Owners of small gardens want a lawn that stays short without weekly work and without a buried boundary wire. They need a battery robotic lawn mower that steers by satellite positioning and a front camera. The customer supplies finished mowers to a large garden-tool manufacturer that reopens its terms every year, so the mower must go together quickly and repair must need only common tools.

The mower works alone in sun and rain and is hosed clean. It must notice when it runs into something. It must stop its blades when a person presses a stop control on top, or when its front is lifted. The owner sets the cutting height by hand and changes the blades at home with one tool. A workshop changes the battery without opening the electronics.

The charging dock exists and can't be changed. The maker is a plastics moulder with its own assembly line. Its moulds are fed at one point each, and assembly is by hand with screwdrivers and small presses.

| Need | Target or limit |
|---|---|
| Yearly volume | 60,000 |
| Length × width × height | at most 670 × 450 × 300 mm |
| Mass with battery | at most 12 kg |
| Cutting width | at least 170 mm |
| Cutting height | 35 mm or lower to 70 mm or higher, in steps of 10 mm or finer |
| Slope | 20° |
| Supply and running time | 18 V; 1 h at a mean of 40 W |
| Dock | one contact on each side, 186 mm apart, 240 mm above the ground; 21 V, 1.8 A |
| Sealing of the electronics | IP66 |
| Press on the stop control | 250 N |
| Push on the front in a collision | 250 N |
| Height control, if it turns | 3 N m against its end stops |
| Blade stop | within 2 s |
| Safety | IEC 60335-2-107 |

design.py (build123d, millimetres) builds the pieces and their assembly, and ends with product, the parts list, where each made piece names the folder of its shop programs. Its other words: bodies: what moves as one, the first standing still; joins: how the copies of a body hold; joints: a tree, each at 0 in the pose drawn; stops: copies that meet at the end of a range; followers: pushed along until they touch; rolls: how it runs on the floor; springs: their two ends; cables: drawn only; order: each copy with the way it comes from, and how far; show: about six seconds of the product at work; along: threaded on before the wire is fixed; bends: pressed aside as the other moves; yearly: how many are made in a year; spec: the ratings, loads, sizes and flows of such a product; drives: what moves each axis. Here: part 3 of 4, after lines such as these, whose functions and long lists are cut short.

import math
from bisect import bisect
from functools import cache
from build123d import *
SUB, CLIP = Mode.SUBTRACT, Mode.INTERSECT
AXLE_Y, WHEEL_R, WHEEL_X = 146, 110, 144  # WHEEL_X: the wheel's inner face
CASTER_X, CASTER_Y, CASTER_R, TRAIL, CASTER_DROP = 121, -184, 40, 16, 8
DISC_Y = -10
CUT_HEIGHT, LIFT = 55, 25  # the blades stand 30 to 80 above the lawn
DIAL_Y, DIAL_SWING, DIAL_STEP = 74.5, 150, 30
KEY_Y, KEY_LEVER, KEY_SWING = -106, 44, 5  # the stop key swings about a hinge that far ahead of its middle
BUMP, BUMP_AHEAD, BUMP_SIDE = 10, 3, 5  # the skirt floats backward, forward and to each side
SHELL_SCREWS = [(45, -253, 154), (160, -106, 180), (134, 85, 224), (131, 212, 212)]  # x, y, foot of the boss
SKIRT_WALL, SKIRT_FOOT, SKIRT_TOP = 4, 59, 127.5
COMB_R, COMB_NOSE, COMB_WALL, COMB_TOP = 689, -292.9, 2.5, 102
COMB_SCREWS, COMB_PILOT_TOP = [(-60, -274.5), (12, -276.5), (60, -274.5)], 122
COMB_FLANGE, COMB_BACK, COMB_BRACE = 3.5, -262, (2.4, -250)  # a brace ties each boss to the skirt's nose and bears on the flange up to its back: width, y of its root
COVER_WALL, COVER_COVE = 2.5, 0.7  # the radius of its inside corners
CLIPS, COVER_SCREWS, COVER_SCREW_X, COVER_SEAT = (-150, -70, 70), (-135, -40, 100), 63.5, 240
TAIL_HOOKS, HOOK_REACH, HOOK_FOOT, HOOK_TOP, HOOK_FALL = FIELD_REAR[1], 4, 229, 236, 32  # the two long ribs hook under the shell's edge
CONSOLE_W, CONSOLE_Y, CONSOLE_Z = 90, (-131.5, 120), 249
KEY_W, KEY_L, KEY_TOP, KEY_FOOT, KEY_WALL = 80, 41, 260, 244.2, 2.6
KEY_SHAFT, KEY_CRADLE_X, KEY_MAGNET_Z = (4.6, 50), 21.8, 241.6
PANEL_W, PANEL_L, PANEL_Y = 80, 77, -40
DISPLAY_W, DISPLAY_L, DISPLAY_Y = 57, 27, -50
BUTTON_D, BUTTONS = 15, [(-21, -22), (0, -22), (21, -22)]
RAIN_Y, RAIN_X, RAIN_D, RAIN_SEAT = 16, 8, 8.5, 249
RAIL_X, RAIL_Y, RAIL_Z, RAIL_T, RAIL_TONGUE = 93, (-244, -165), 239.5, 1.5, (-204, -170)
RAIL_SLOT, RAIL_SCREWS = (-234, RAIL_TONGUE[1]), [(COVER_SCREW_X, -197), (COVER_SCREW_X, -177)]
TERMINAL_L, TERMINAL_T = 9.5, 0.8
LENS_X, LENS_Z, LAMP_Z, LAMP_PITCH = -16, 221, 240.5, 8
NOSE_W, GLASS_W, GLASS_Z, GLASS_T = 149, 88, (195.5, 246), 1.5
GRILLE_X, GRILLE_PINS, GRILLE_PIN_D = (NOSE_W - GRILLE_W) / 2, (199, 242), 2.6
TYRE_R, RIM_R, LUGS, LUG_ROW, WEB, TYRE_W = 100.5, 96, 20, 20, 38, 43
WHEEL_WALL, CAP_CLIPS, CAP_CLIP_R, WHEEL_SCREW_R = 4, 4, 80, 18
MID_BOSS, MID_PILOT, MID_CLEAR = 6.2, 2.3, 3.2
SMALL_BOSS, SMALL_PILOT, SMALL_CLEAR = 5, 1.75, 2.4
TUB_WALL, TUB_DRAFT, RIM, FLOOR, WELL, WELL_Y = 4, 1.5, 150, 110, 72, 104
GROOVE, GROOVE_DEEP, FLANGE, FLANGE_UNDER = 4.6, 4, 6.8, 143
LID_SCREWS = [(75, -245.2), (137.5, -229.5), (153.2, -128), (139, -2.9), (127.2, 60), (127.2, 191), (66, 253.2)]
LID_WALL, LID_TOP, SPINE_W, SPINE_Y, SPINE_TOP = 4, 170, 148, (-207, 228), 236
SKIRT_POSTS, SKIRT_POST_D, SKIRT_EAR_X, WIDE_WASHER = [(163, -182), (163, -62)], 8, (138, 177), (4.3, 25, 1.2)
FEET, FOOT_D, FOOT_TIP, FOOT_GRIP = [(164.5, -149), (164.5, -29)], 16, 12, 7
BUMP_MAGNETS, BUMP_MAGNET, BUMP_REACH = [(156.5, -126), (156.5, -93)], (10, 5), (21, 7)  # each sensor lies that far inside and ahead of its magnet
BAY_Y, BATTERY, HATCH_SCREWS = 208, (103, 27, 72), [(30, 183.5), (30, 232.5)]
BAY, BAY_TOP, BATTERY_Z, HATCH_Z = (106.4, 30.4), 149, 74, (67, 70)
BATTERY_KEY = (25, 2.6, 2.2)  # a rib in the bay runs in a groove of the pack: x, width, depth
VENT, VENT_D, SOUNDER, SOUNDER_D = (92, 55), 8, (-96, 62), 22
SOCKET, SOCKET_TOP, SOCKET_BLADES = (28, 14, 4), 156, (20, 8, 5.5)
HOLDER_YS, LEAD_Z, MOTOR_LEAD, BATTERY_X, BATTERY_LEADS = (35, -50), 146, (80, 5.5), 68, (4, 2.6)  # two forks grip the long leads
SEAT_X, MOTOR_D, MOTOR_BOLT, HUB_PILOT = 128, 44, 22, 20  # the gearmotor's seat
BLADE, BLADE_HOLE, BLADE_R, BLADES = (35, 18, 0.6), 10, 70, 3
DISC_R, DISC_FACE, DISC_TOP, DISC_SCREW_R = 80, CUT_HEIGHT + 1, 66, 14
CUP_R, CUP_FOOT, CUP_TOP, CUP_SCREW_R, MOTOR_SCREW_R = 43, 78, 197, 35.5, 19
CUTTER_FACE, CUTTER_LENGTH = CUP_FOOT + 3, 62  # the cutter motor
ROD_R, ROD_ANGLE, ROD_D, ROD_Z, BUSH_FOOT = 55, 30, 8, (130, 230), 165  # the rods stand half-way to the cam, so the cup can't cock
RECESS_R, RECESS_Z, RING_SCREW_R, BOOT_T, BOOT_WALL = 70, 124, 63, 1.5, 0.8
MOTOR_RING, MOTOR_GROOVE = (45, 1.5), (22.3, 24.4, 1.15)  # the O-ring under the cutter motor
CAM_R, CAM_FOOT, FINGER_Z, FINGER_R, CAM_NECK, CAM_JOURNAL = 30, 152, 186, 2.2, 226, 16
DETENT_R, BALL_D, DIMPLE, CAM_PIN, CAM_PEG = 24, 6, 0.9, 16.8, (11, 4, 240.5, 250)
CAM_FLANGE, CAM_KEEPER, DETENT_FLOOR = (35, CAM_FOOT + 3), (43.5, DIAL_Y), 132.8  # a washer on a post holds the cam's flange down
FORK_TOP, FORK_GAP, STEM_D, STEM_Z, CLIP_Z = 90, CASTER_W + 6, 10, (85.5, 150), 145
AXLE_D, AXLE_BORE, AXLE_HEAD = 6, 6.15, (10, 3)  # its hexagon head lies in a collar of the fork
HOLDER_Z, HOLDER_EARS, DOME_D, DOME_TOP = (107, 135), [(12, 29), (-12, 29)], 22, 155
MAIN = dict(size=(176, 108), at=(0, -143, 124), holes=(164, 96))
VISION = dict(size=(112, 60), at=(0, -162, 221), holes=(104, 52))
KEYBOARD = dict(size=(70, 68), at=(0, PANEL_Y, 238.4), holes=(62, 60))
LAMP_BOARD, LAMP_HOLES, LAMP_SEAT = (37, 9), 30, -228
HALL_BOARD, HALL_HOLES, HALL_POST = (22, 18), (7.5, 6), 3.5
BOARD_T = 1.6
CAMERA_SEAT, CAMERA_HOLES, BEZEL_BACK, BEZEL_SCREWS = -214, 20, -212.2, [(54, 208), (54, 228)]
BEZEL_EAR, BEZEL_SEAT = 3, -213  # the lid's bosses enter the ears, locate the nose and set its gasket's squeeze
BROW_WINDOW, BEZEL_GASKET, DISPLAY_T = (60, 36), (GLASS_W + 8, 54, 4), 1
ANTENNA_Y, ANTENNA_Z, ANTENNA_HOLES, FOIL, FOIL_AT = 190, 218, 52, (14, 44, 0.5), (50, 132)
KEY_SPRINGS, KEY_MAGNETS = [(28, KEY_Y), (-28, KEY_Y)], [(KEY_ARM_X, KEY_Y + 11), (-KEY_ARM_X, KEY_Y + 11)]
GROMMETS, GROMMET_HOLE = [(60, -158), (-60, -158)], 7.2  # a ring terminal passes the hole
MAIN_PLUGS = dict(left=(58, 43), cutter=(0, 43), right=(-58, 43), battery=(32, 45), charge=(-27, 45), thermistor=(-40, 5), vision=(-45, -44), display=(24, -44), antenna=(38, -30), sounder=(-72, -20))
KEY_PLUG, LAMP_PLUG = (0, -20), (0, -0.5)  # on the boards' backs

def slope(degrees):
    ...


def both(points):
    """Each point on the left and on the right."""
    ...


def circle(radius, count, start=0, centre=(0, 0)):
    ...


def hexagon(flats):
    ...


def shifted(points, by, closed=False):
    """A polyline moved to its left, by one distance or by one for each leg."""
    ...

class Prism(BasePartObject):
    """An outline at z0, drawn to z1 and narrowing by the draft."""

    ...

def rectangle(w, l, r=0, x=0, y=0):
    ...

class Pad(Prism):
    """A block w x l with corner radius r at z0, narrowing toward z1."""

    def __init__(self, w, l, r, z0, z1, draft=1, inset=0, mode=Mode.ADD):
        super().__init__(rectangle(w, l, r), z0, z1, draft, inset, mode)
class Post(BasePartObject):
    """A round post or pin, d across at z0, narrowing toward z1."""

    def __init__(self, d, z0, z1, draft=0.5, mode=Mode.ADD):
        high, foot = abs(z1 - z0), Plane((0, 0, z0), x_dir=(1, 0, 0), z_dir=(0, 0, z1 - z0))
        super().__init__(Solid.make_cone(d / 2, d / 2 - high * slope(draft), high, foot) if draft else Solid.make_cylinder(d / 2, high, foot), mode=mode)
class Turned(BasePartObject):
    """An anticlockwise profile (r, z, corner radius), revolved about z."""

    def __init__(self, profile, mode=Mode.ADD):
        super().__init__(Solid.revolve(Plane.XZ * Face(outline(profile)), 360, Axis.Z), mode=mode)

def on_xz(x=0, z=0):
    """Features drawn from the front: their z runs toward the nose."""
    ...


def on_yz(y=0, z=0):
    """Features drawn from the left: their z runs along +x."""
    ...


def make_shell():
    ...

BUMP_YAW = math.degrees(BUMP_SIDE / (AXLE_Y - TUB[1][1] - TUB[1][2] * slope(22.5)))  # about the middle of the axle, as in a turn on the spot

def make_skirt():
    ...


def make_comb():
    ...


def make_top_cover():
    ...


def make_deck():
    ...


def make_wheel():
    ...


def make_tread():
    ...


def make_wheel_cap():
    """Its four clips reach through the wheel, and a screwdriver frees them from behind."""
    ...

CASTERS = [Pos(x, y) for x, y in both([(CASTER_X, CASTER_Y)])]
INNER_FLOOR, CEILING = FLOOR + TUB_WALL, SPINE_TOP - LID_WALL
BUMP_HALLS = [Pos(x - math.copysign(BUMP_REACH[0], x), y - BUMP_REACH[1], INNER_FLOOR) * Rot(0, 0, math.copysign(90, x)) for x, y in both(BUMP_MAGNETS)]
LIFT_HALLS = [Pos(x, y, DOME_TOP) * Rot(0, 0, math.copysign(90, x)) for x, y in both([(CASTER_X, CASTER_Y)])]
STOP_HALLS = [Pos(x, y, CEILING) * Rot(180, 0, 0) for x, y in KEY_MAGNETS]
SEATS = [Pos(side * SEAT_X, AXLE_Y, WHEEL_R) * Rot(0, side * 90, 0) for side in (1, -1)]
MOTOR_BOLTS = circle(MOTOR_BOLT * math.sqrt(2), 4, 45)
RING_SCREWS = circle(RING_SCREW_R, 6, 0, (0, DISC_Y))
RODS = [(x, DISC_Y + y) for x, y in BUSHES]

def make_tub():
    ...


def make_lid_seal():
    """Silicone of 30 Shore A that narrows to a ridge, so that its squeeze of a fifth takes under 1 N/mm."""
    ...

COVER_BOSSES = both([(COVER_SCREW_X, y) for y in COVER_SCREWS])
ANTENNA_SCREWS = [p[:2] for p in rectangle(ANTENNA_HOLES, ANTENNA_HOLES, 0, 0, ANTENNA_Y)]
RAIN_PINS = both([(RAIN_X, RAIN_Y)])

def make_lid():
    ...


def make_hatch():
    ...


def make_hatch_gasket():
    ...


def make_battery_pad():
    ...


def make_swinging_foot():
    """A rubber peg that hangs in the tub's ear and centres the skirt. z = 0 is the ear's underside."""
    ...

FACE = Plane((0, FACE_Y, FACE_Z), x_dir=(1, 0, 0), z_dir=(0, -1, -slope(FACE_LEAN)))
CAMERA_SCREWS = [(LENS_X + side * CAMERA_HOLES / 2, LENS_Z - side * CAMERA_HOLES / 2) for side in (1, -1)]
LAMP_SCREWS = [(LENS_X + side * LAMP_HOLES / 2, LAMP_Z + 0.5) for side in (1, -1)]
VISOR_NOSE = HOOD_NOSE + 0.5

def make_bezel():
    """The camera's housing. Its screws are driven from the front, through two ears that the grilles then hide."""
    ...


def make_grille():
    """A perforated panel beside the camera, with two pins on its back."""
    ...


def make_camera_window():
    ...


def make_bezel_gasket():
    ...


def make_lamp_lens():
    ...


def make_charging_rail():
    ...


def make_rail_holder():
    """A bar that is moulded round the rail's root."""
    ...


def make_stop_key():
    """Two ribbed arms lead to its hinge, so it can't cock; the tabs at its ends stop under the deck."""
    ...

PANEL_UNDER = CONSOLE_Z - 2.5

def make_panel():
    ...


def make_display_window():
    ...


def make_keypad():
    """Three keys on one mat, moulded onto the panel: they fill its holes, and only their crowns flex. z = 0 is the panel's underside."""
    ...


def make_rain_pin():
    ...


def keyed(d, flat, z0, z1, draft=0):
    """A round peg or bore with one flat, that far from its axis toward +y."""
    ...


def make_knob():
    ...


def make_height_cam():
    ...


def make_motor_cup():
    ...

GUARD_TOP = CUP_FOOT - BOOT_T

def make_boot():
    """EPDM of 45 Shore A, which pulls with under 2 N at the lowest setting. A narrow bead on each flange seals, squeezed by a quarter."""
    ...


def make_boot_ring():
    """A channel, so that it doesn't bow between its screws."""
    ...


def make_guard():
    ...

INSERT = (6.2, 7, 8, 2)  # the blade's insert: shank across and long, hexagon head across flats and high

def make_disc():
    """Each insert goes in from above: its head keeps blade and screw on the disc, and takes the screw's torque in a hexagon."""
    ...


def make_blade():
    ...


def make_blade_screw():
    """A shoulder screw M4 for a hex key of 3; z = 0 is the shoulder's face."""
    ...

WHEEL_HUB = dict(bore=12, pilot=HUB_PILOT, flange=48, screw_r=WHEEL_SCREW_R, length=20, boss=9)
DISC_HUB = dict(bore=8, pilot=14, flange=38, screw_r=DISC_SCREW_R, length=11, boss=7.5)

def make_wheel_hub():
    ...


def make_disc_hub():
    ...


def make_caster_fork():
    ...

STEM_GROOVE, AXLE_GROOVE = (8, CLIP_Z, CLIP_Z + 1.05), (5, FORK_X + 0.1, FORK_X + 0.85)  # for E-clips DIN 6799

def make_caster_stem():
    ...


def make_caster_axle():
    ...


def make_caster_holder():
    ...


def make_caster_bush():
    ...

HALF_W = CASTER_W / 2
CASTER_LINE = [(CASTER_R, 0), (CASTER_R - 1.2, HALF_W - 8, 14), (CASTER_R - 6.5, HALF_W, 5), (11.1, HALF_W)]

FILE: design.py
@cache
def make_caster_wheel_half():
    """Half a caster wheel; two are welded together, the pin of each in the other's socket."""
    inner = shifted(CASTER_LINE, 3)
    with BuildPart() as rib:
        with Locations(on_xz()):
            Prism([(10.5, 0.8), (CASTER_R - 2, 0.8), (CASTER_R - 3.1, HALF_W - 8.5), (CASTER_R - 7.9, HALF_W - 2), (12.5, HALF_W - 2), (12.5, HALF_W - 8.5), (10.5, HALF_W - 8.5)], -2, 2, 0)
        Pad(2 * CASTER_R + 5, 2.1, 0, HALF_W, 0, 0.6, mode=CLIP)
    with BuildPart() as half:
        Turned([*CASTER_LINE, (10.9, HALF_W - 4), (10.9, HALF_W - 7), (8.8, HALF_W - 7), (8.5, 0), (11.2, 0), (11.5, HALF_W - 9.8), (13.8, HALF_W - 9.8), (14, HALF_W - 3), (*inner[2], 2), (*inner[1], 11), (inner[0][0], 0)])
        with PolarLocations(0, 6):
            add(rib.part)
        with Locations(*both([(27, 0)])):
            Post(4.6, 0, HALF_W - 2, -0.6)
        with Locations((27, 0)):
            Post(2.6, 0, -3, 1)
        with Locations((-27, 0)):
            Post(2.7, 0, HALF_W - 9, 0.6, mode=SUB)
    return half.part


@cache
def make_caster_spacer():
    """A flanged sleeve that stays in the bore of its bearing 608; the axle slides through it."""
    bore, face = AXLE_BORE / 2, FORK_GAP / 2 - HALF_W - 0.1
    with BuildPart() as spacer:
        Turned([(bore + 0.2, -6), (3.9, -6), (4.02, -5.4), (4.02, 0), (6, 0), (6, face - 0.5), (5.5, face), (bore + 0.6, face), (bore, face - 0.6), (bore, -5.5)])
    return spacer.part


# ======================================================================== Boards, heat sink and springs

def bare_board(size, holes, d, centre=(0, 0)):
    with BuildPart() as board:
        with Locations(centre):
            Pad(*size, 0, 0, BOARD_T, 0)
        with Locations(*holes):
            Post(d, 0, BOARD_T, 0, mode=SUB)
    return board.part


def corners_of(board):
    return [p[:2] for p in rectangle(*board["holes"])]


HALL_CENTRE = (0, HALL_BOARD[1] / 2 - 3)


@cache
def make_main_board():
    return bare_board(MAIN["size"], corners_of(MAIN), MID_CLEAR)


@cache
def make_vision_board():
    return bare_board(VISION["size"], corners_of(VISION), MID_CLEAR)


@cache
def make_key_board():
    return bare_board(KEYBOARD["size"], corners_of(KEYBOARD), SMALL_CLEAR)


@cache
def make_lamp_board():
    return bare_board(LAMP_BOARD, both([(LAMP_HOLES / 2, 0)]), SMALL_CLEAR)


@cache
def make_hall_board():
    return bare_board(HALL_BOARD, both([HALL_HOLES]), SMALL_CLEAR, HALL_CENTRE)


SINK, SINK_FINS, CHIP = (36, 30, 14), 8, (17, 1.5)


def sink_outline():
    w, _, high = SINK
    pitch = (w - 1.5) / (SINK_FINS - 1)
    fins = [p for k in range(SINK_FINS) for x in [w / 2 - k * pitch] for p in [(x, 3), (x, high), (x - 1.5, high), (x - 1.5, 3)]]
    return [(-w / 2, 0), (w / 2, 0), *fins[1:-1]]


@cache
def make_heat_sink():
    with BuildPart() as sink:
        with Locations(on_yz()):
            Prism(sink_outline(), -SINK[1] / 2, SINK[1] / 2, 0)
    return sink.part


BALL_Z = CAM_FOOT + DIMPLE - BALL_D / 2
KEY_SPRING = dict(wire=0.8, outer=12, active_coils=5, free_length=30, fitted_length=KEY_TOP - KEY_WALL - SPINE_TOP)
DETENT_SPRING = dict(wire=0.8, outer=5.7, active_coils=9, free_length=18, fitted_length=round(BALL_Z - 2.2 - DETENT_FLOOR, 1))  # when free it still lies in its bore

def coil(wire, outer, fitted_length, **_):
    with BuildPart() as spring:
        Post(outer, 0, fitted_length, 0)
        Post(outer - 2 * wire, 0, fitted_length, 0, mode=SUB)
    return spring.part


@cache
def make_key_spring():
    return coil(**KEY_SPRING)


@cache
def make_detent_spring():
    return coil(**DETENT_SPRING)


# ======================================================================== Bought parts

@cache
def tapping_screw(d, length):
    """Pan-head screw for plastics, with a cross recess."""
    head, high = 0.95 * d, 0.83 * d
    return pan_screw([(0, -length), (0.1 * d, -length), (d / 2, 0.8 * d - length), (d / 2, 0), (head, 0), (head, 0.55 * high), (0.62 * d, high), (0, high)], d)


@cache
def machine_screw(d, length):
    """ISO 7045."""
    head, high = {4: (4, 3.1), 5: (4.75, 3.7)}[d]
    return pan_screw([(0, -length), (0.39 * d, -length), (d / 2, 0.12 * d - length), (d / 2, 0), (head, 0), (head, 0.45 * high), (0.6 * d, high), (0, high)], d)


def pan_screw(profile, d):
    top = profile[-1][1]
    with BuildPart() as screw:
        Turned(profile)
        with PolarLocations(0, 2, 0, 180):
            Pad(d, 0.22 * d, 0, top, 0.4 * top, 0, mode=SUB)
    return screw.part


@cache
def ring(bore, outside, high):
    """A washer or a bearing's ring."""
    with BuildPart() as part:
        Post(outside, 0, high, 0)
        Post(bore, 0, high, 0, mode=SUB)
    return part.part


@cache
def insert():
    with BuildPart() as part:
        d, length, flats, head = INSERT
        Turned([(0, -length), (d / 2, -length), (d / 2, -0.4), (d / 2 - 0.2, 0), (0, 0)])
        Prism(hexagon(flats), -length, -length - head, 0)
        Post(4, 0, -length - head, 0, mode=SUB)
        Post(4.2, 0, -1, 0, mode=SUB)
    return part.part


@cache
def o_ring(bore, cord):
    with BuildPart() as part:
        Torus((bore + cord) / 2, cord / 2)
    return part.part


@cache
def e_clip(groove, outside, thick):
    with BuildPart() as clip:
        add(ring(groove, outside, thick))
        Prism([(0.42 * groove, 0), (0.3 * outside + 1, outside), (-0.3 * outside - 1, outside), (-0.42 * groove, 0)], 0, thick, 0, mode=SUB)
    return clip.part


@cache
def pin(d, length, edge):
    """A dowel or a disc magnet."""
    with BuildPart() as part:
        Post(d, 0, length, 0)
        chamfer(part.edges().filter_by(GeomType.CIRCLE), edge)
    return part.part


@cache
def block(w, l, high, r=0):
    with BuildPart() as part:
        Pad(w, l, r, 0, high, 0)
    return part.part


@cache
def battery():
    """With a funnel for the socket, a keyway, and a pull strap at its foot."""
    (_, depth, high), (x, wide, deep) = BATTERY, BATTERY_KEY
    with BuildPart() as pack:
        add(block(*BATTERY, 3))
        Pad(*SOCKET_BLADES[:2], 1, high, high - SOCKET_BLADES[2], 0, -0.3, mode=SUB)
        Pad(*SOCKET_BLADES[:2], 1, high, high - 1.2, 45, -1.4, mode=SUB)
        with Locations((x, -depth / 2)):
            Pad(wide + 2.6, 2 * deep + 1.6, 0, 0, high, 0, mode=SUB)
        with Locations((-13, 0)):
            Pad(14, 22, 0, 0, -3.4, 0)
            Pad(14, 20.4, 0, 0, -2.6, 0, mode=SUB)
    return pack.part


@cache
def battery_socket():
    """z = 0 is the underside of the bay's roof."""
    with BuildPart() as socket:
        Pad(*SOCKET, 0, SOCKET_TOP - BAY_TOP, 0, 0.1)
        Pad(*SOCKET, 0, -2.5, 0, -2)
        Pad(*SOCKET_BLADES[:2], 1, -2.5, -2.5 - SOCKET_BLADES[2], 0)
        chamfer(socket.edges().group_by(Axis.Z)[0], 0.6)
        Pad(8, SOCKET[1] + 1.2, 0, TUB_WALL, TUB_WALL + 2.5, 20)
        for side, d in zip((1, -1), BATTERY_LEADS):
            with Locations((side * 6, 0)):
                Post(d + 0.2, -10, 10, 0, mode=SUB)
    return socket.part


@cache
def ring_terminal():
    with BuildPart() as terminal:
        Prism(rectangle(6, 11, 2.9, y=2.5), 0, TERMINAL_T, 0)
        with Locations((0, TERMINAL_L - 3, 0)):
            Pad(3.2, 6, 0, 0, 3.2, 0)
        Post(MID_CLEAR, 0, TERMINAL_T, 0, mode=SUB)
    return terminal.part


HUB_FACE = WHEEL_X + WEB - WHEEL_WALL - SEAT_X  # from the gearmotor's seat to the wheel's web
SHAFT_COLLAR, SHAFT_END, MOTOR_END, MOTOR_FLANGE, O_RING_Z = HUB_FACE - WHEEL_HUB["length"], HUB_FACE + 2.6, -104, 5, -5.5


@cache
def drive_case():
    """Hall sensors, motor, three planetary stages, flange, and a nose with two bearings 6001 and a lip seal."""
    r, z = MOTOR_D / 2, O_RING_Z
    with BuildPart() as case:
        Turned([(0, MOTOR_END), (19, MOTOR_END, 2), (19, -96), (21, -96, 1), (21, -48), (r, -48, 0.5), (r, z - 2.1), (20, z - 2.1), (20, z + 2.1), (r, z + 2.1), (r, 0), (r, MOTOR_FLANGE), (18, MOTOR_FLANGE), (17, SHAFT_COLLAR - 2, 1),
                (14, SHAFT_COLLAR - 2), (14, SHAFT_COLLAR - 3), (8.05, SHAFT_COLLAR - 3), (8.05, -4), (0, -4)])
        add(block(56, 56, MOTOR_FLANGE, 6) - Post(20, 0, MOTOR_FLANGE, 0, mode=Mode.PRIVATE))
        with Locations(*MOTOR_BOLTS):
            Post(4.6, 0, MOTOR_FLANGE, 0, mode=SUB)
    return case.part


def shaft(d, collar, z0, z1, z2, thread):
    """A collar from z0 to z1, then an end with a flat and a tapped hole."""
    with BuildPart() as part:
        Post(collar, z0, z1, 0)
        add(keyed(d, d / 2 - 1, z1, z2))
        Post(thread, z2, z2 - 12, 0, mode=SUB)
    return part.part


@cache
def drive_shaft():
    return shaft(WHEEL_HUB["bore"], 16, -3.9, SHAFT_COLLAR, SHAFT_END, 5)


CUTTER_COLLAR, CUTTER_END = CUTTER_FACE - DISC_TOP - DISC_HUB["length"], CUTTER_FACE - DISC_TOP + 2.6


@cache
def cutter_stator():
    """z = 0 is its face; the shaft points to +z."""
    with BuildPart() as motor:
        Turned([(0, -CUTTER_LENGTH), (23, -CUTTER_LENGTH, 2), (23, -54), (26, -54, 1), (26, -10), (27, -10), (27, 0, 0.5), (11, 0), (11, 2.6), (7.05, 2.6), (7.05, -20), (0, -20)])
        with PolarLocations(MOTOR_SCREW_R, 4):
            Post(4, 0, -9, 0, mode=SUB)
    return motor.part


@cache
def cutter_rotor():
    return shaft(DISC_HUB["bore"], 14, -19.9, CUTTER_COLLAR, CUTTER_END, 4)


@cache
def camera():
    """z = 0 is its board's front; the lens has an M12 x 0.5 thread."""
    with BuildPart() as module:
        Pad(25, 25, 1, 0, -BOARD_T, 0)
        Pad(14, 14, 1, 0, 4, 0)
        Turned([(0, 4), (6, 4), (6, 7), (7, 7), (7, 11, 0.5), (5, 11), (5, 10.2), (2.5, 11, 5), (0, 11)])
        with Locations(*[(x - LENS_X, z - LENS_Z) for x, z in CAMERA_SCREWS]):
            Post(SMALL_CLEAR, 0, -BOARD_T, 0, mode=SUB)
    return module.part


@cache
def antenna():
    with BuildPart() as patch:
        Pad(ANTENNA_HOLES + 8, ANTENNA_HOLES + 8, 3, 0, -BOARD_T, 0)
        Pad(42, 42, 3, 0, 6, 0)
        Pad(32, 32, 3, 6, 11, 0)
        with GridLocations(ANTENNA_HOLES, ANTENNA_HOLES, 2, 2):
            Post(MID_CLEAR, 0, -BOARD_T, 0, mode=SUB)
    return patch.part


@cache
def plug(hole, wall, bore):
    """A grommet or, without a bore, a vent or sounder on an O-ring. It snaps into a hole; z = 0 is the wall's face under the flange."""
    r, deep = hole / 2, MOTOR_GROOVE[2]
    flange = [(r, 0), (r + 2.5, 0), (r + 2.5, 2, 1), (bore / 2, 2)] if bore else [(r, deep), (r + 2, deep), (r + 2, 0), (r + 3.2, 0), (r + 3.2, 3, 1), (0, 3)]
    with BuildPart() as part:
        Turned([(bore / 2, -wall - 2), (r - 0.5, -wall - 2), (r + 0.5, -wall - 0.4), (r + 0.5, -wall), (r, -wall), *flange])
    return part.part


# ======================================================================== Places

DOWN = Rot(180, 0, 0)
WHEELS = [Pos(side * WHEEL_X, AXLE_Y, WHEEL_R) * Rot(0, side * 90, 0) for side in (1, -1)]
FORKS = [p * Rot(0, 0, turn) for p, turn in zip(CASTERS, (180, 0))]
AXLES = [p * on_yz(TRAIL, CASTER_R) for p in FORKS]
HALVES = [p * turn for p in AXLES for turn in (Pos(), Rot(0, 180, 0))]
CUTTER, DIAL, KEY = Pos(0, DISC_Y), Pos(0, DIAL_Y), Pos(0, KEY_Y)
MOTOR = CUTTER * Pos(0, 0, CUTTER_FACE) * DOWN
PIVOTS = [CUTTER * Rot(0, 0, 90 + 360 * k / BLADES) * Pos(BLADE_R, 0) for k in range(BLADES)]
HALLS = [p * Pos(0, 0, HALL_POST) for p in BUMP_HALLS + LIFT_HALLS + STOP_HALLS]
RAILS = [Pos(0, 0, RAIL_Z + RAIL_T / 2) * Rot(0, turn, 0) for turn in (0, 180)]
MAIN_AT, KEYBOARD_AT = Pos(*MAIN["at"]), Pos(*KEYBOARD["at"])
VISION_AT = Pos(*VISION["at"]) * Rot(0, 180, 0)
LAMP_AT = on_xz(LENS_X, LAMP_Z + 0.5) * Pos(0, 0, -LAMP_SEAT - BOARD_T)
DISPLAY_AT, CHIP_AT = (0, DISPLAY_Y - PANEL_Y), (0, 0)


def at(points, z, turn=Pos()):
    return [Pos(p[0], p[1], z) * turn for p in points]


def from_behind(points, y):
    """Screws whose heads face the tail."""
    return [Pos(x, y, z) * Rot(-90, 0, 0) for x, z in points]


if __name__ == "__main__":
    housing_screw, board_screw, small_screw = tapping_screw(3.5, 13), tapping_screw(2.9, 9.5), tapping_screw(2.2, 6.5)
    m4, magnet, washer, wide_washer = machine_screw(4, 10), pin(6, 3, 0.15), ring(4.3, 12, 1), ring(*WIDE_WASHER)
    assembly = Compound(children=[
        Pos() * make_tub(),  # Tub-1
        Pos() * make_lid_seal(),  # Lid seal-1
        Pos() * make_lid(),  # Lid-1
        *[p * housing_screw for p in at(both(LID_SCREWS), RIM + LID_WALL)],  # Lid screw
        Pos(*VENT, FLOOR) * DOWN * plug(VENT_D, TUB_WALL, 0),  # Vent-1
        Pos(*SOUNDER, FLOOR) * DOWN * plug(SOUNDER_D, TUB_WALL, 0),  # Sounder-1
        Pos(*VENT, FLOOR - MOTOR_GROOVE[2] / 2) * o_ring(VENT_D, MOTOR_RING[1]),  # Vent O-ring-1
        Pos(*SOUNDER, FLOOR - MOTOR_GROOVE[2] / 2) * o_ring(SOUNDER_D, MOTOR_RING[1]),  # Sounder O-ring-1
        Pos(0, BAY_Y, BAY_TOP) * battery_socket(),  # Battery socket-1
        Pos(0, BAY_Y, BATTERY_Z) * battery(),  # Battery-1
        *[p * make_battery_pad() for p in at(both([(34, BAY_Y)]), BATTERY_Z + BATTERY[2])],  # Battery pad
        Pos(0, BAY_Y, HATCH_Z[1]) * make_hatch_gasket(),  # Hatch gasket-1
        Pos() * make_hatch(),  # Hatch-1
        *[p * housing_screw for p in at(both(HATCH_SCREWS), HATCH_Z[0], DOWN)],  # Hatch screw
        # wheel drives
        *[p * drive_case() for p in SEATS],  # Drive motor
        *[p * drive_shaft() for p in SEATS],  # Drive shaft
        *[p * Pos(0, 0, O_RING_Z) * o_ring(39, 3) for p in SEATS],  # Drive O-ring
        *[p * q * tapping_screw(4.2, 16) for p in SEATS for q in at(MOTOR_BOLTS, MOTOR_FLANGE)],  # Drive screw
        *[p * Pos(0, 0, HUB_FACE) * make_wheel_hub() for p in SEATS],  # Wheel hub
        *[p * Pos(0, 0, HUB_FACE + 3) * ring(5.3, 15, 1.2) for p in SEATS],  # Hub washer
        *[p * Pos(0, 0, HUB_FACE + 4.2) * machine_screw(5, 10) for p in SEATS],  # Hub screw
        *[p * make_wheel() for p in WHEELS],  # Wheel
        *[p * make_tread() for p in WHEELS],  # Tread
        *[p * q * m4 for p in WHEELS for q in at(circle(WHEEL_SCREW_R, 3), WEB)],  # Wheel screw
        *[p * make_wheel_cap() for p in WHEELS],  # Wheel cap
        # casters
        *[p * make_caster_holder() for p in CASTERS],  # Caster holder
        *[p * q * make_caster_bush() for p in CASTERS for q in (Pos(0, 0, HOLDER_Z[0]), Pos(0, 0, HOLDER_Z[1]) * DOWN)],  # Caster bush
        *[p * q * housing_screw for p in CASTERS for q in at(HOLDER_EARS, HOLDER_Z[0], DOWN)],  # Caster screw
        *[p * make_caster_fork() for p in FORKS],  # Caster fork
        *[p * make_caster_stem() for p in FORKS],  # Caster stem
        *[p * Pos(0, 0, CLIP_Z) * e_clip(8, 16, 1) for p in FORKS],  # Stem clip
        *[p * Pos(0, 0, STEM_Z[1] - 3) * magnet for p in FORKS],  # Lift magnet
        *[p * make_caster_axle() for p in AXLES],  # Caster axle
        *[p * Pos(0, 0, AXLE_GROOVE[1]) * e_clip(5, 11, 0.7) for p in AXLES],  # Axle clip
        *[p * make_caster_wheel_half() for p in HALVES],  # Caster wheel half
        *[p * Pos(0, 0, HALF_W - 7) * ring(8, 12.5, 7) for p in HALVES],  # Bearing inner ring
        *[p * Pos(0, 0, HALF_W - 7) * ring(12.6, 22, 7) for p in HALVES],  # Bearing outer ring
        *[p * Pos(0, 0, HALF_W) * make_caster_spacer() for p in HALVES],  # Caster spacer
        # cutter
        *[p * pin(ROD_D, ROD_Z[1] - ROD_Z[0], 0.8) for p in at(RODS, ROD_Z[0])],  # Guide rod
        CUTTER * make_motor_cup(),  # Motor cup-1
        MOTOR * Pos(0, 0, MOTOR_GROOVE[2] / 2) * o_ring(*MOTOR_RING),  # Motor O-ring-1
        MOTOR * cutter_stator(),  # Cutter motor-1
        MOTOR * cutter_rotor(),  # Cutter shaft-1
        *[CUTTER * p * m4 for p in at(circle(MOTOR_SCREW_R, 4), CUP_FOOT, DOWN)],  # Motor screw
        CUTTER * make_boot(),  # Boot-1
        CUTTER * make_boot_ring(),  # Boot ring-1
        *[p * housing_screw for p in at(RING_SCREWS, RECESS_Z - BOOT_T - 3, DOWN)],  # Ring screw
        CUTTER * make_guard(),  # Guard-1
        *[CUTTER * p * housing_screw for p in at(circle(CUP_SCREW_R, 4, 45), GUARD_TOP - 3, DOWN)],  # Guard screw
        CUTTER * Pos(0, 0, DISC_TOP) * DOWN * make_disc_hub(),  # Disc hub-1
        CUTTER * Pos(0, 0, DISC_TOP - 3) * DOWN * washer,  # Disc washer-1
        CUTTER * Pos(0, 0, DISC_TOP - 4) * DOWN * m4,  # Shaft screw-1
        CUTTER * make_disc(),  # Disc-1
        *[CUTTER * p * m4 for p in at(circle(DISC_SCREW_R, 3), DISC_TOP - 3, DOWN)],  # Disc screw
        *[p * Pos(0, 0, DISC_FACE) * DOWN * insert() for p in PIVOTS],  # Blade insert
        *[p * Pos(0, 0, CUT_HEIGHT) * make_blade() for p in PIVOTS],  # Blade
        *[p * Pos(0, 0, DISC_FACE) * DOWN * make_blade_screw() for p in PIVOTS],  # Blade screw
        # height dial
        DIAL * make_height_cam(),  # Height cam-1
        DIAL * Pos(0, 0, CAM_NECK + 1.5) * o_ring(CAM_JOURNAL, 2),  # Dial O-ring-1
        DIAL * make_knob(),  # Knob-1
        Pos(DETENT_R, DIAL_Y, BALL_Z) * Sphere(BALL_D / 2),  # Detent ball-1
        Pos(DETENT_R, DIAL_Y, DETENT_FLOOR) * make_detent_spring(),  # Detent spring-1
        Pos(*CAM_KEEPER, CAM_FLANGE[1] + 0.2) * wide_washer,  # Cam washer-1
        Pos(*CAM_KEEPER, CAM_FLANGE[1] + 0.2 + WIDE_WASHER[2]) * housing_screw,  # Cam screw-1
        # electronics
        MAIN_AT * make_main_board(),  # Main board-1
        *[MAIN_AT * p * board_screw for p in at(corners_of(MAIN), BOARD_T)],  # Main board screw
        *[p * make_hall_board() for p in HALLS],  # Hall board
        *[p * Pos(*HALL_HOLES, BOARD_T) * small_screw for p in HALLS],  # Hall screw
        VISION_AT * make_vision_board(),  # Vision board-1
        VISION_AT * Pos(*CHIP_AT, BOARD_T) * block(CHIP[0], *CHIP),  # Vision processor-1
        VISION_AT * Pos(*CHIP_AT, BOARD_T + CHIP[1]) * make_heat_sink(),  # Heat sink-1
        *[VISION_AT * p * board_screw for p in at(corners_of(VISION), BOARD_T)],  # Vision board screw
        Pos(0, ANTENNA_Y, ANTENNA_Z) * antenna(),  # Satellite antenna-1
        *[p * board_screw for p in at(ANTENNA_SCREWS, ANTENNA_Z - BOARD_T, DOWN)],  # Antenna screw
        Pos(*FOIL_AT, CEILING - FOIL[2]) * block(*FOIL),  # Link antenna-1
        Pos(-FOIL_AT[0], FOIL_AT[1], CEILING - FOIL[2]) * block(*FOIL),  # Wi-Fi antenna-1
        # camera nose
        Pos() * make_bezel(),  # Bezel-1
        on_xz(0, LENS_Z) * Pos(0, 0, -BEZEL_BACK - BEZEL_GASKET[2]) * make_bezel_gasket(),  # Bezel gasket-1
        *[on_xz(x, z) * Pos(0, 0, BEZEL_EAR - BEZEL_BACK) * board_screw for x, z in both(BEZEL_SCREWS)],  # Bezel screw
        *[Pos(side * GRILLE_X, 0) * make_grille() for side in (1, -1)],  # Grille
        FACE.location * Pos(0, 0, -GLASS_T) * make_camera_window(),  # Camera window-1
        on_xz(LENS_X, LENS_Z) * Pos(0, 0, -CAMERA_SEAT) * camera(),  # Camera-1
        on_xz(LENS_X, LAMP_Z + 0.5) * Pos(0, 0, -VISOR_NOSE - 0.9 * 2.2) * make_lamp_lens(),  # Lamp lens-1
        LAMP_AT * make_lamp_board(),  # Lamp board-1
        *[p * small_screw for p in from_behind(CAMERA_SCREWS, CAMERA_SEAT + BOARD_T)],  # Camera screw
        *[p * small_screw for p in from_behind(LAMP_SCREWS, LAMP_SEAT + BOARD_T)],  # Lamp screw
        # console
        Pos() * make_panel(),  # Panel-1
        Pos(0, DISPLAY_Y, CONSOLE_Z - DISPLAY_T) * make_display_window(),  # Display window-1
        Pos(0, BUTTONS[0][1], PANEL_UNDER) * make_keypad(),  # Keypad-1
        KEYBOARD_AT * make_key_board(),  # Key board-1
        KEYBOARD_AT * Pos(*DISPLAY_AT, BOARD_T) * block(DISPLAY_W - 2, DISPLAY_L - 2, 6),  # Display-1
        *[KEYBOARD_AT * p * small_screw for p in at(corners_of(KEYBOARD), 0, DOWN)],  # Key board screw
        KEY * make_stop_key(),  # Stop key-1
        *[p * magnet for p in at(KEY_MAGNETS, KEY_MAGNET_Z)],  # Key magnet
        *[p * make_key_spring() for p in at(KEY_SPRINGS, SPINE_TOP)],  # Key spring
        *[p * make_rain_pin() for p in at(RAIN_PINS, RAIN_SEAT)],  # Rain pin
        *[p * make_charging_rail() for p in RAILS],  # Charging rail
        *[p * make_rail_holder() for p in RAILS],  # Rail holder
        *[p * ring_terminal() for p in at(both(RAIL_SCREWS[1:]), RAIL_Z + RAIL_T)],  # Ring terminal
        *[p * board_screw for place, lift in zip(RAIL_SCREWS, (0, TERMINAL_T)) for p in at(both([place]), RAIL_Z + RAIL_T + lift)],  # Rail screw
        *[p * plug(GROMMET_HOLE + 0.8, LID_WALL, 1.8) for p in at(GROMMETS, CEILING, DOWN)],  # Grommet
        # covers and bumper
        Pos() * make_shell(),  # Shell-1
        *[Pos(x, y, foot - LID_WALL) * DOWN * housing_screw for x, y, foot in both(SHELL_SCREWS)],  # Shell screw
        Pos() * make_top_cover(),  # Top cover-1
        *[p * housing_screw for p in at(COVER_BOSSES, COVER_SEAT + COVER_WALL)],  # Cover screw
        Pos() * make_deck(),  # Deck-1
        Pos() * make_skirt(),  # Skirt-1
        Pos() * make_comb(),  # Comb-1
        *[p * housing_screw for p in at(COMB_SCREWS, COMB_TOP - COMB_FLANGE, DOWN)],  # Comb screw
        *[p * pin(*BUMP_MAGNET, 0.2) for p in at(both(BUMP_MAGNETS), SKIRT_TOP - SKIRT_WALL - 1 - BUMP_MAGNET[1])],  # Bump magnet
        *[p * make_swinging_foot() for p in at(both(FEET), FLANGE_UNDER)],  # Swinging foot
        *[p * wide_washer for p in at(both(SKIRT_POSTS), SKIRT_TOP - SKIRT_WALL, DOWN)],  # Skirt washer
        *[p * housing_screw for p in at(both(SKIRT_POSTS), SKIRT_TOP - SKIRT_WALL - WIDE_WASHER[2], DOWN)],  # Skirt screw
    ])


# ======================================================================== Product

def copies(name, last, first=1):
    return [f"{name}-{k}" for k in range(first, last + 1)]


def made(name, material, finish, **more):
    return {name: {"folder": name.lower().replace(" ", "_"), "material": material, "finish": finish, **more}}


def bought(what, *names, **more):
    return {name: {"bought": what, **more} for name in names}


def tapped(d, pitch, points, z0, z1):
    return [{"male": False, "d": d, "pitch": pitch, "from": [x, y, z0], "to": [x, y, z1]} for x, y in points]


def put(names, way=None, travel=30, **more):
    return {"put": [names] if isinstance(names, str) else names, **({"from": way, "travel": travel} if way else {}), **more}


def xyz(place):
    return [round(v, 3) for v in place.position]


UP, BELOW, FRONT, REAR = [0, 0, 1], [0, 0, -1], [0, -1, 0], [0, 1, 0]
SIDES = [(1, "left", 1), (2, "right", -1)]
GREY, DARK, BLACK, CHASSIS = "#a9abae plastic", "#313234 plastic", "#232325 plastic", "#2d2e30 plastic"
GEARMOTOR = "brushless geared motor 18 V 15 W, 60:1, 3 N m, with Hall sensors"
CUTTER_MOTOR = "brushless motor 18 V 50 W 2600 rpm, with Hall sensors"
BEARING = "ball bearing 608-2RS, 8 x 22 x 7"
STEEL = dict(finish="stainless steel", material="stainless steel 304")

PIECES = {
    **made("Tub", "PP-GF30", CHASSIS), **made("Lid", "PC-ABS", CHASSIS), **made("Lid seal", "silicone", "#c8552b rubber"),
    **made("Hatch", "PP-GF30", CHASSIS), **made("Hatch gasket", "foam", "dark grey foam"), **made("Battery pad", "foam", "dark grey foam"),
    **made("Shell", "ASA", GREY), **made("Skirt", "ASA", DARK), **made("Comb", "PP", CHASSIS), **made("Top cover", "ASA", BLACK), **made("Deck", "ASA", BLACK),
    **made("Swinging foot", "rubber EPDM", "black rubber"),
    **made("Bezel", "PC-ABS", BLACK), **made("Grille", "ASA", BLACK), **made("Bezel gasket", "foam", "dark grey foam"), **made("Camera window", "PC", "clear"), **made("Lamp lens", "PC", "white plastic"),
    **made("Panel", "PC", CHASSIS), **made("Display window", "PC", "clear"), **made("Keypad", "TPE", "#3a3b3d rubber"),
    **made("Stop key", "ASA", "#d9252a plastic"), **made("Key spring", "stainless steel 304", "stainless steel"), **made("Rain pin", "stainless steel 304", "stainless steel"),
    **made("Charging rail", "brass C260", "nickel"), **made("Rail holder", "ASA", BLACK),
    **made("Knob", "PA6-GF30", BLACK), **made("Height cam", "acetal (POM)", "white plastic"), **made("Detent spring", "stainless steel 304", "stainless steel"),
    **made("Motor cup", "PA6-GF30", CHASSIS), **made("Boot", "rubber EPDM", "black rubber"), **made("Boot ring", "PP-GF30", CHASSIS), **made("Guard", "PP-GF30", CHASSIS),
    **made("Disc", "PA6-GF30", BLACK), **made("Blade", "stainless steel 420", "stainless steel"),
    **made("Blade screw", "bolt steel 23MnB4", "zinc steel", threads=[{"male": True, "d": 4, "pitch": 0.7, "from": [0, 0, -0.7], "to": [0, 0, -7]}]),
    **made("Disc hub", "aluminium A380", "aluminium", threads=tapped(4, 0.7, circle(DISC_SCREW_R, 3), 0, -DISC_HUB["boss"])),
    **made("Wheel hub", "aluminium A380", "aluminium", threads=tapped(4, 0.7, circle(WHEEL_SCREW_R, 3), 0, -WHEEL_HUB["boss"])),
    **made("Wheel", "PP-GF30", BLACK), **made("Tread", "TPE", "#1e1e20 rubber"), **made("Wheel cap", "ASA", BLACK),
    **made("Caster holder", "PA6-GF30", CHASSIS), **made("Caster bush", "acetal (POM)", "white plastic"), **made("Caster fork", "PA6-GF30", BLACK),
    **made("Caster stem", "stainless steel 304", "stainless steel"), **made("Caster axle", "stainless steel 304", "stainless steel"),
    **made("Caster wheel half", "PP", BLACK), **made("Caster spacer", "acetal (POM)", BLACK),
    **made("Main board", "FR4", "green"), **made("Vision board", "FR4", "green"), **made("Key board", "FR4", "green"), **made("Lamp board", "FR4", "green"), **made("Hall board", "FR4", "green"),
    **made("Heat sink", "aluminium 6063-T6", "aluminium"),
    **bought(GEARMOTOR, "Drive motor", finish="zinc steel", grams=600),
    **bought(GEARMOTOR, "Drive shaft", finish="stainless steel", grams=70, threads=tapped(5, 0.8, [(0, 0)], SHAFT_END, SHAFT_END - 12)),
    **bought(CUTTER_MOTOR, "Cutter motor", finish="zinc steel", grams=510, threads=tapped(4, 0.7, circle(MOTOR_SCREW_R, 4), 0, -9)),
    **bought(CUTTER_MOTOR, "Cutter shaft", finish="stainless steel", grams=30, threads=tapped(4, 0.7, [(0, 0)], CUTTER_END, CUTTER_END - 12)),
    **bought("lithium-ion battery pack 18 V 2.5 Ah (5 x 18650) in a plastic case, with protection board, thermistor, keyway and pull strap", "Battery", finish="#2457a6 plastic", grams=350),
    **bought("snap-in battery socket, 4 blades, 10 A, with leads", "Battery socket", finish="black plastic", material="PA6", grams=8),
    **bought("snap-in waterproof sounder 22 mm, 5 V 20 mA 85 dB", "Sounder", finish="black plastic", material="PA6", grams=5),
    **bought("crimped ring terminal M3", "Ring terminal", finish="nickel", material="brass C260", grams=0.5),
    **bought("camera module 150 x 80 degrees, MIPI, 3.3 V", "Camera", finish="#0f1620 plastic", grams=12),
    **bought("vision processor BGA 17 x 17 with 256 MB DDR3 in the package, 2.5 W", "Vision processor", finish="black plastic", grams=1),
    **bought("LED display module 3.3 V", "Display", finish="#0c0c0e plastic", grams=10),
    **bought("multiband GNSS patch antenna, active, 3.3 V", "Satellite antenna", finish="#d9cfb8 plastic", grams=85),
    **bought("self-adhesive foil antenna 868 MHz", "Link antenna", finish="black plastic", grams=1),
    **bought("self-adhesive foil antenna 2.4 GHz", "Wi-Fi antenna", finish="black plastic", grams=1),
    **bought("snap-in membrane vent 8 mm", "Vent", finish="black plastic", material="PA6", grams=1),
    **bought("sealing grommet for a hole of 7.2 and a wire of 2", "Grommet", finish="black rubber", material="rubber EPDM", grams=0.5),
    **bought("TAPPING 3.5x13", "Lid screw", "Hatch screw", "Caster screw", "Ring screw", "Guard screw", "Shell screw", "Cover screw", "Comb screw", "Skirt screw", "Cam screw", **STEEL),
    **bought("TAPPING 4.2x16", "Drive screw", **STEEL),
    **bought("TAPPING 2.9x9.5", "Main board screw", "Vision board screw", "Antenna screw"), **bought("TAPPING 2.9x9.5", "Rail screw", "Bezel screw", **STEEL),
    **bought("TAPPING 2.2x6.5", "Hall screw", "Camera screw", "Lamp screw", "Key board screw"),
    # The machine screws carry a locking patch
    **bought("ISO7045 M4x10", "Wheel screw", "Motor screw", "Shaft screw", "Disc screw", **STEEL), **bought("ISO7045 M5x10", "Hub screw", **STEEL),
    **bought("large washer ISO 7093 M4", "Disc washer", **STEEL), **bought("mudguard washer 4.3 x 25 x 1.2", "Skirt washer", "Cam washer", **STEEL), **bought("large washer ISO 7093 M5", "Hub washer", **STEEL),

    **bought("hexagon-headed knurled brass press-in insert M4 x 9, counterbored, self-locking", "Blade insert", finish="brass", material="brass C360", grams=1.7, threads=tapped(4, 0.7, [(0, 0)], -1, -9)),
    **bought("DIN6799 8", "Stem clip", **STEEL), **bought("DIN6799 5", "Axle clip", **STEEL),
    **bought(BEARING, "Bearing inner ring", finish="steel", grams=3.5), **bought(BEARING, "Bearing outer ring", finish="steel", grams=8.5),
    **bought("ground shaft 8 h6 x 100, greased", "Guide rod", **STEEL), **bought("BALL 6", "Detent ball"),
    # The magnets are N35, marked on one face; the south pole of each stop and lift magnet faces its sensor
    **bought("MAGNET 6x3", "Lift magnet", "Key magnet"), **bought("MAGNET 10x5", "Bump magnet"),
    **bought("ORING 39x3", "Drive O-ring"), **bought("ORING 16x2", "Dial O-ring"), **bought("ORING 45x1.5", "Motor O-ring"),
    **bought("ORING 8x1.5", "Vent O-ring"), **bought("ORING 22x1.5", "Sounder O-ring"),
}

BODIES, JOINTS, JOINS, STOPS, CASTER_STEPS, DRIVE_STEPS, WHEEL_STEPS = {"chassis": []}, [], [], [], [], [], []
for k, side, sign in SIDES:
    out, inward, pair = [sign, 0, 0], [-sign, 0, 0], (2 * k - 1, 2 * k)
    halves, inner, outer, spacers, bushes = ([f"{name}-{n}" for n in pair] for name in ("Caster wheel half", "Bearing inner ring", "Bearing outer ring", "Caster spacer", "Caster bush"))
    BODIES[f"{side} wheel"] = [f"{name}-{k}" for name in ("Drive shaft", "Wheel hub", "Hub washer", "Hub screw", "Wheel", "Tread", "Wheel cap")] + copies("Wheel screw", 3 * k, 3 * k - 2)
    BODIES[f"{side} fork"] = [f"{name}-{k}" for name in ("Caster fork", "Caster stem", "Stem clip", "Lift magnet", "Caster axle", "Axle clip")] + inner + spacers
    BODIES[f"{side} caster wheel"] = halves + outer
    JOINTS += [
        {"name": f"{side} drive", "type": "hinge", "on": "chassis", "moves": f"{side} wheel", "at": xyz(WHEELS[k - 1]), "axis": [1, 0, 0]},
        # The caster swivels without end
        {"name": f"{side} caster", "type": "turn-slide", "on": "chassis", "moves": f"{side} fork", "at": xyz(CASTERS[k - 1] * Pos(0, 0, FLOOR)), "axis": UP, "range": {"slide": [-CASTER_DROP, 0], "turn": [-180, 180]}, "lifted": True, "holds_by": "load"},
        {"name": f"{side} caster roll", "type": "hinge", "on": f"{side} fork", "moves": f"{side} caster wheel", "at": xyz(AXLES[k - 1]), "axis": [1, 0, 0]}]
    STOPS += [{"joint": f"{side} caster.slide", "at": 0, "between": [f"Caster fork-{k}", bushes[0]]}, {"joint": f"{side} caster.slide", "at": -CASTER_DROP, "between": [f"Stem clip-{k}", bushes[1]]}]
    JOINS += [[f"Tread-{k}", f"Wheel-{k}", "overmould"], [f"Wheel cap-{k}", f"Wheel-{k}", "snap"], [f"Caster stem-{k}", f"Caster fork-{k}", "press"], [f"Lift magnet-{k}", f"Caster stem-{k}", "glue"],
              [f"Stem clip-{k}", f"Caster stem-{k}", "snap"], [f"Axle clip-{k}", f"Caster axle-{k}", "snap"], [*halves, "weld"], *[[b, f"Caster holder-{k}", "press"] for b in bushes], *[[r, h, "press"] for r, h in zip(outer, halves)], *[[s, r, "press"] for s, r in zip(spacers, inner)],
              [f"Rail holder-{k}", f"Charging rail-{k}", "overmould"], [f"Guide rod-{k}", "Tub-1", "press"], [f"Rain pin-{k}", "Lid-1", "glue"], [f"Key magnet-{k}", "Stop key-1", "glue"],
              [f"Grommet-{k}", "Lid-1", "snap"], [f"Grille-{k}", "Bezel-1", "press"], [f"Battery pad-{k}", "Battery-1", "glue"]]
    CASTER_STEPS += [
        {"group": f"{side} caster", "steps": [
            put(f"Caster fork-{k}"), put(f"Caster stem-{k}", BELOW, 130),
            {"group": f"{side} caster wheel", "steps": [put(halves[0]), put(halves[1], out, 10), put([inner[0], outer[0]], inward, 15), put([inner[1], outer[1]], out, 15), put(spacers[0], inward, 15), put(spacers[1], out, 15)]},
            put(f"@{side} caster wheel", BELOW, 70), put(f"Caster axle-{k}", out, 80), put(f"Axle clip-{k}", UP, 12),
            {"group": f"{side} holder", "steps": [put(f"Caster holder-{k}"), put(bushes[0], BELOW, 15), put(bushes[1], UP, 15)]},
            put(f"@{side} holder", UP, 50), put(f"Stem clip-{k}", [0, sign, 0], 15), put(f"Lift magnet-{k}", UP, 10)]},
        put(f"@{side} caster", BELOW, 110), put(copies("Caster screw", 2 * k, 2 * k - 1), path=[[0, 0, -17], [0, 35, 0], [0, 0, -55]]) if sign < 0 else put(copies("Caster screw", 2 * k, 2 * k - 1), BELOW, 70)]
    DRIVE_STEPS += [{"group": f"{side} drive", "steps": [put([f"Drive motor-{k}", f"Drive shaft-{k}"]), put(f"Drive O-ring-{k}", inward, 110)]},
                    put(f"@{side} drive", out, 150), put(copies("Drive screw", 4 * k, 4 * k - 3), out, 70)]
    # The tread is moulded onto the wheel, the keypad onto the panel, and the rail's holder round the rail; each stands as a step of its own
    WHEEL_STEPS += [put(f"Wheel hub-{k}", out, 45), put(f"Hub washer-{k}", out, 20), put(f"Hub screw-{k}", out, 30),
                    {"group": f"{side} wheel", "steps": [put(f"Wheel-{k}"), put(f"Tread-{k}", out, 50)]}, put(f"@{side} wheel", out, 70),
                    put(copies("Wheel screw", 3 * k, 3 * k - 2), out, 30), put(f"Wheel cap-{k}", out, 25)]

BODIES |= {
    "cutter": ["Motor cup-1", "Boot-1", "Motor O-ring-1", "Cutter motor-1", *copies("Motor screw", 4), "Guard-1", *copies("Guard screw", 4)],
    "disc": ["Cutter shaft-1", "Disc hub-1", "Disc washer-1", "Shaft screw-1", "Disc-1", *copies("Disc screw", 3), *copies("Blade insert", BLADES), *copies("Blade screw", BLADES)],
    **{f"blade {k}": [f"Blade-{k}"] for k in range(1, BLADES + 1)},
    "dial": ["Height cam-1", "Knob-1"], "detent": ["Detent ball-1"], "stop key": ["Stop key-1", *copies("Key magnet", 2)],
    "bumper": ["Skirt-1", "Comb-1", *copies("Comb screw", 3), *copies("Bump magnet", 4)],
}
JOINTS += [
    {"name": "dial", "type": "hinge", "on": "chassis", "moves": "dial", "at": [0, DIAL_Y, CAM_NECK], "axis": BELOW, "range": [-DIAL_SWING, DIAL_SWING], "holds_by": ["Detent ball-1", "Height cam-1"]},
    {"name": "detent", "type": "slide", "on": "chassis", "moves": "detent", "at": [DETENT_R, DIAL_Y, BALL_Z], "axis": UP, "range": [-DIMPLE - 0.2, 0.1]},
    {"name": "height", "type": "slide", "on": "chassis", "moves": "cutter", "at": [0, DISC_Y, BUSH_FOOT], "axis": UP, "range": [-LIFT, LIFT]},
    {"name": "disc", "type": "hinge", "on": "cutter", "moves": "disc", "at": [0, DISC_Y, CUTTER_FACE], "axis": UP},
    *[{"name": f"blade {k}", "type": "hinge", "on": "disc", "moves": f"blade {k}", "at": xyz(p * Pos(0, 0, CUT_HEIGHT)), "axis": UP} for k, p in enumerate(PIVOTS, 1)],
    {"name": "stop", "type": "hinge", "on": "chassis", "moves": "stop key", "at": [0, KEY_Y - KEY_LEVER, KEY_FOOT], "axis": [-1, 0, 0], "range": [0, KEY_SWING]},
    # The skirt floats freely in its plane on the four rubber feet
    {"name": "bump", "type": "turn-slide", "on": "chassis", "moves": "bumper", "at": [0, AXLE_Y, SKIRT_TOP], "axis": REAR, "about": UP, "range": {"slide": [-BUMP_AHEAD, BUMP], "turn": [-BUMP_YAW, BUMP_YAW]}},
]
STOPS += [{"joint": joint, "at": value, "between": pair} for joint, value, pair in [
    ("dial", -DIAL_SWING, ["Height cam-1", "Tub-1"]), ("dial", DIAL_SWING, ["Height cam-1", "Tub-1"]), ("stop", 0, ["Stop key-1", "Deck-1"]), ("stop", KEY_SWING, ["Stop key-1", "Lid-1"]),
    ("bump.slide", -BUMP_AHEAD, ["Skirt-1", "Tub-1"]), ("bump.slide", BUMP, ["Skirt-1", "Tub-1"])]]
JOINS += [
    ["Vent-1", "Tub-1", "snap"], ["Battery socket-1", "Tub-1", "snap"], ["Sounder-1", "Tub-1", "snap"], ["Keypad-1", "Panel-1", "overmould"],
    ["Knob-1", "Height cam-1", "press"], ["Deck-1", "Top cover-1", "snap"], ["Panel-1", "Lid-1", "glue"], ["Link antenna-1", "Lid-1", "glue"], ["Wi-Fi antenna-1", "Lid-1", "glue"],
    ["Display window-1", "Panel-1", "glue"],
    ["Display-1", "Key board-1", "solder"], ["Vision processor-1", "Vision board-1", "solder"], ["Heat sink-1", "Vision processor-1", "glue"], ["Camera window-1", "Bezel-1", "glue"], ["Lamp lens-1", "Bezel-1", "glue"],
    *[[c, "Disc-1", "press"] for c in copies("Blade insert", BLADES)], *[[c, "Skirt-1", "glue"] for c in copies("Bump magnet", 4)], *[[c, "Tub-1", "snap"] for c in copies("Swinging foot", 4)],
]

ORDER = [
    put("Tub-1"), put("Battery socket-1", BELOW, 90),
    *[step for name in ("Vent", "Sounder") for step in ({"group": name, "steps": [put(f"{name}-1"), put(f"{name} O-ring-1", UP, 12)]}, put(f"@{name}", BELOW, 50))],
    put(copies("Swinging foot", 4), BELOW, 25), *DRIVE_STEPS,
    put(copies("Hall board", 6), UP, 60), put(copies("Hall screw", 6), UP, 60), put("Main board-1", UP, 60), put(copies("Main board screw", 4), UP, 60),
    put(copies("Guide rod", 2), UP, 50), put("Detent spring-1", UP, 60), put("Detent ball-1", UP, 30), put("Height cam-1", UP, 40), put("Cam washer-1", UP, 100), put("Cam screw-1", UP, 100), put("Dial O-ring-1", UP, 35),
    {"group": "cutter", "steps": [put("Motor cup-1"), put("Motor O-ring-1", UP, 125), put(["Cutter motor-1", "Cutter shaft-1"], UP, 145), put(copies("Motor screw", 4), BELOW, 30)]}, put("@cutter", UP, 200),
    put("Boot-1", BELOW, 70), put("Boot ring-1", BELOW, 70), put(copies("Ring screw", 6), BELOW, 75),
    {"group": "lid", "steps": [
        put("Lid-1"), put(copies("Rain pin", 2), UP, 25), put(copies("Grommet", 2), BELOW, 90),
        {"group": "nose", "steps": [put("Bezel-1"), put("Camera window-1", FRONT, 30), put("Lamp lens-1", REAR, 45), put("Lamp board-1", REAR, 30), put("Camera-1", REAR, 25), put(copies("Camera screw", 2) + copies("Lamp screw", 2), REAR, 30), put("Bezel gasket-1", REAR, 10)]},
        put("@nose", FRONT, 60), put(copies("Bezel screw", 4), FRONT, 60), put(copies("Grille", 2), FRONT, 40),
        {"group": "panel", "steps": [put("Panel-1"), put("Keypad-1", BELOW, 20), put("Display window-1", UP, 10), {"group": "keys", "steps": [put("Key board-1"), put("Display-1", UP, 10)]}, put("@keys", BELOW, 20), put(copies("Key board screw", 4), BELOW, 15)]},
        put("@panel", UP, 25), put(copies("Hall board", 8, 7), BELOW, 90), put(copies("Hall screw", 8, 7), BELOW, 90),
        {"group": "vision", "steps": [put("Vision board-1"), put("Vision processor-1", BELOW, 10), put("Heat sink-1", BELOW, 10)]}, put("@vision", BELOW, 80), put(copies("Vision board screw", 4), BELOW, 90),
        put(["Satellite antenna-1", "Link antenna-1", "Wi-Fi antenna-1"], BELOW, 90), put(copies("Antenna screw", 4), BELOW, 90)]},
    put("Lid seal-1", UP, 115), put("@lid", UP, 115), put(copies("Lid screw", 14), UP, 115),
    {"group": "battery", "steps": [put("Battery-1"), put(copies("Battery pad", 2), UP, 10)]}, put("@battery", BELOW, 95),
    {"group": "hatch", "steps": [put("Hatch-1"), put("Hatch gasket-1", UP, 10)]}, put("@hatch", BELOW, 20), put(copies("Hatch screw", 4), BELOW, 25),
    {"put": ["Shell-1"], "path": [[0, -4, 20], [0, -23, 14], [0, 0, 105]]}, put(copies("Shell screw", 8), BELOW, 180),
    {"put": ["Top cover-1"], "turn": {"at": [0, TAIL_HOOKS[1], HOOK_TOP], "axis": [-1, 0, 0], "angle": 2}, "path": [[0, -6, 0], [0, 0, 80]]}, put(copies("Cover screw", 6), UP, 40),
    *[step for k, side, _ in SIDES for step in ({"group": f"{side} rail", "steps": [put(f"Charging rail-{k}"), put(f"Rail holder-{k}", UP, 10)]}, put(f"@{side} rail", UP, 30))], put(copies("Ring terminal", 2), UP, 25), put(copies("Rail screw", 4), UP, 30),
    put(copies("Key spring", 2), UP, 30), {"group": "key", "steps": [put("Stop key-1"), put(copies("Key magnet", 2), BELOW, 10)]}, put("@key", UP, 30), put("Knob-1", UP, 25), put("Deck-1", UP, 35),
    {"group": "bumper", "steps": [put("Skirt-1"), put(copies("Bump magnet", 4), BELOW, 70), put("Comb-1", BELOW, 50), put(copies("Comb screw", 3), BELOW, 60)]},
    put("@bumper", BELOW, 80), put(copies("Skirt washer", 4), BELOW, 75), put(copies("Skirt screw", 4), BELOW, 85), *CASTER_STEPS, *WHEEL_STEPS,
    put("Guard-1", BELOW, 85), put(copies("Guard screw", 4), BELOW, 90), put("Disc hub-1", BELOW, 85), put("Disc washer-1", BELOW, 70), put("Shaft screw-1", BELOW, 80),
    {"group": "disc", "steps": [put("Disc-1"), put(copies("Blade insert", BLADES), UP, 15), put(copies("Blade", BLADES), BELOW, 10), put(copies("Blade screw", BLADES), BELOW, 15)]},
    put("@disc", BELOW, 75), put(copies("Disc screw", 3), BELOW, 80),
]

# Supply rails
#   18 V: the battery (2.5 Ah, 10 A at most), through a 10 A fuse, a shunt and the power switch on the main board, to the three bridges and the 5 V converter.
#     The middle key closes the switch and the controller holds it; switched off, bridges and boards are dead and the pack gives only leakage.
#   21 V, 1.8 A: the dock, through both rails, the charging leads, a 3 A fuse, a switch and a diode, to the battery. It also feeds the 5 V converter
#     through a diode of its own, and gives 20 mA past the switch, so a mower with a flat pack wakes and charges.
#   5 V, 2 A: converter on the main board, for the stop circuit, the gate buffers, the motors' Hall sensors, the sounder and, through the vision lead, the vision board and the lamp.
#   3.3 V, 0.8 A: regulator on the main board, for controller, inertial unit, satellite receiver, bump, lift and stop sensors, keys and display.
#   3.3 V, 2 A; 1.5 V, 2 A; 0.9 V, 3 A: converters on the vision board, for camera, radios and flash, for the processor's memory, and for its core.
# Drives and inputs
#   Left and right gearmotor (2 A peak) and cutter motor (6 A peak): a bridge of six 12 A transistors and a shunt each; one lead each for three phases and the
#   Hall sensors, which are the encoders. The bridges brake by shorting the windings.
#   Stop key: two Hall boards, by the vision board and its lead to two window comparators and two latches; either, a broken wire or a reset shuts the gate buffers
#   of all three bridges without the controller, until that arms them again. The low transistors then conduct, and brake disc and wheels.
#   Four bump and two lift sensors: a Hall board and a lead each, to the controller. Battery thermistor and sounder: a lead each.
#   Rain pins: two wires to the vision board. Keys and display: the display lead. Camera: a flat cable to the vision board. Lamp: a lead from there.
#   Satellite antenna: coax to the receiver on the main board. Foil antennas (868 MHz link; Wi-Fi and Bluetooth): coax to the vision board.


def lead(d, *corners, finish="black rubber", body="chassis"):
    """A cable along straight runs, with bends of 3.2 diameters' radius at least."""
    p = [Vector(*c) for c in corners]
    ways = [(b - a).normalized() for a, b in zip(p, p[1:])]
    points = [(p[0], ways[0])]
    for corner, u, v in zip(p[1:], ways, ways[1:]):
        reach = max(3.2 * d, 4) * slope(u.get_angle(v) / 2)
        points += [(corner - u * reach, u), (corner + v * reach, v)]
    return {"d": d, "finish": finish, "through": [[body, [round(c, 2) for c in place], [round(c, 3) for c in way]] for place, way in [*points, (p[-1], ways[-1])]]}


def wires(across, *corners, colours=("red", "yellow", "black")):
    """Single wires side by side, from a plug of 1.25 pitch."""
    shifts = [Vector(across) * 1.25 * (k - (len(colours) - 1) / 2) for k in range(len(colours))]
    return [lead(1, *(Vector(*c) + shift for c in corners), finish=f"{colour} rubber") for colour, shift in zip(colours, shifts)]


def into(board, plug, height):
    """The last run of a lead, straight into its socket: down to the main board, up to the vision board."""
    return [xyz(board * Pos(*plug, z)) for z in (height - board.position.Z if board is MAIN_AT else board.position.Z - height, BOARD_T)]


def cutter_lead():
    """From the motor through the cup's notch, then in a slack loop to the main board."""
    top, z = CUTTER_FACE + CUTTER_LENGTH, CUP_TOP - 8
    carried = lead(5, (0, DISC_Y, top), (0, DISC_Y, z), (0, DISC_Y - CUP_R - 3, z), body="cutter")
    fixed = lead(5, (-16, -140, 160), (0, -140, 160), *into(MAIN_AT, MAIN_PLUGS["cutter"], 160))
    return {**carried, "through": carried["through"] + fixed["through"]}


LID_RUN, RAIL_RUN = CEILING - 4.5, RAIL_Z + RAIL_T + 1.6
KEY_SOCKET = xyz(KEYBOARD_AT * Pos(*KEY_PLUG))
LAMP_SOCKET = xyz(LAMP_AT * Pos(*LAMP_PLUG))
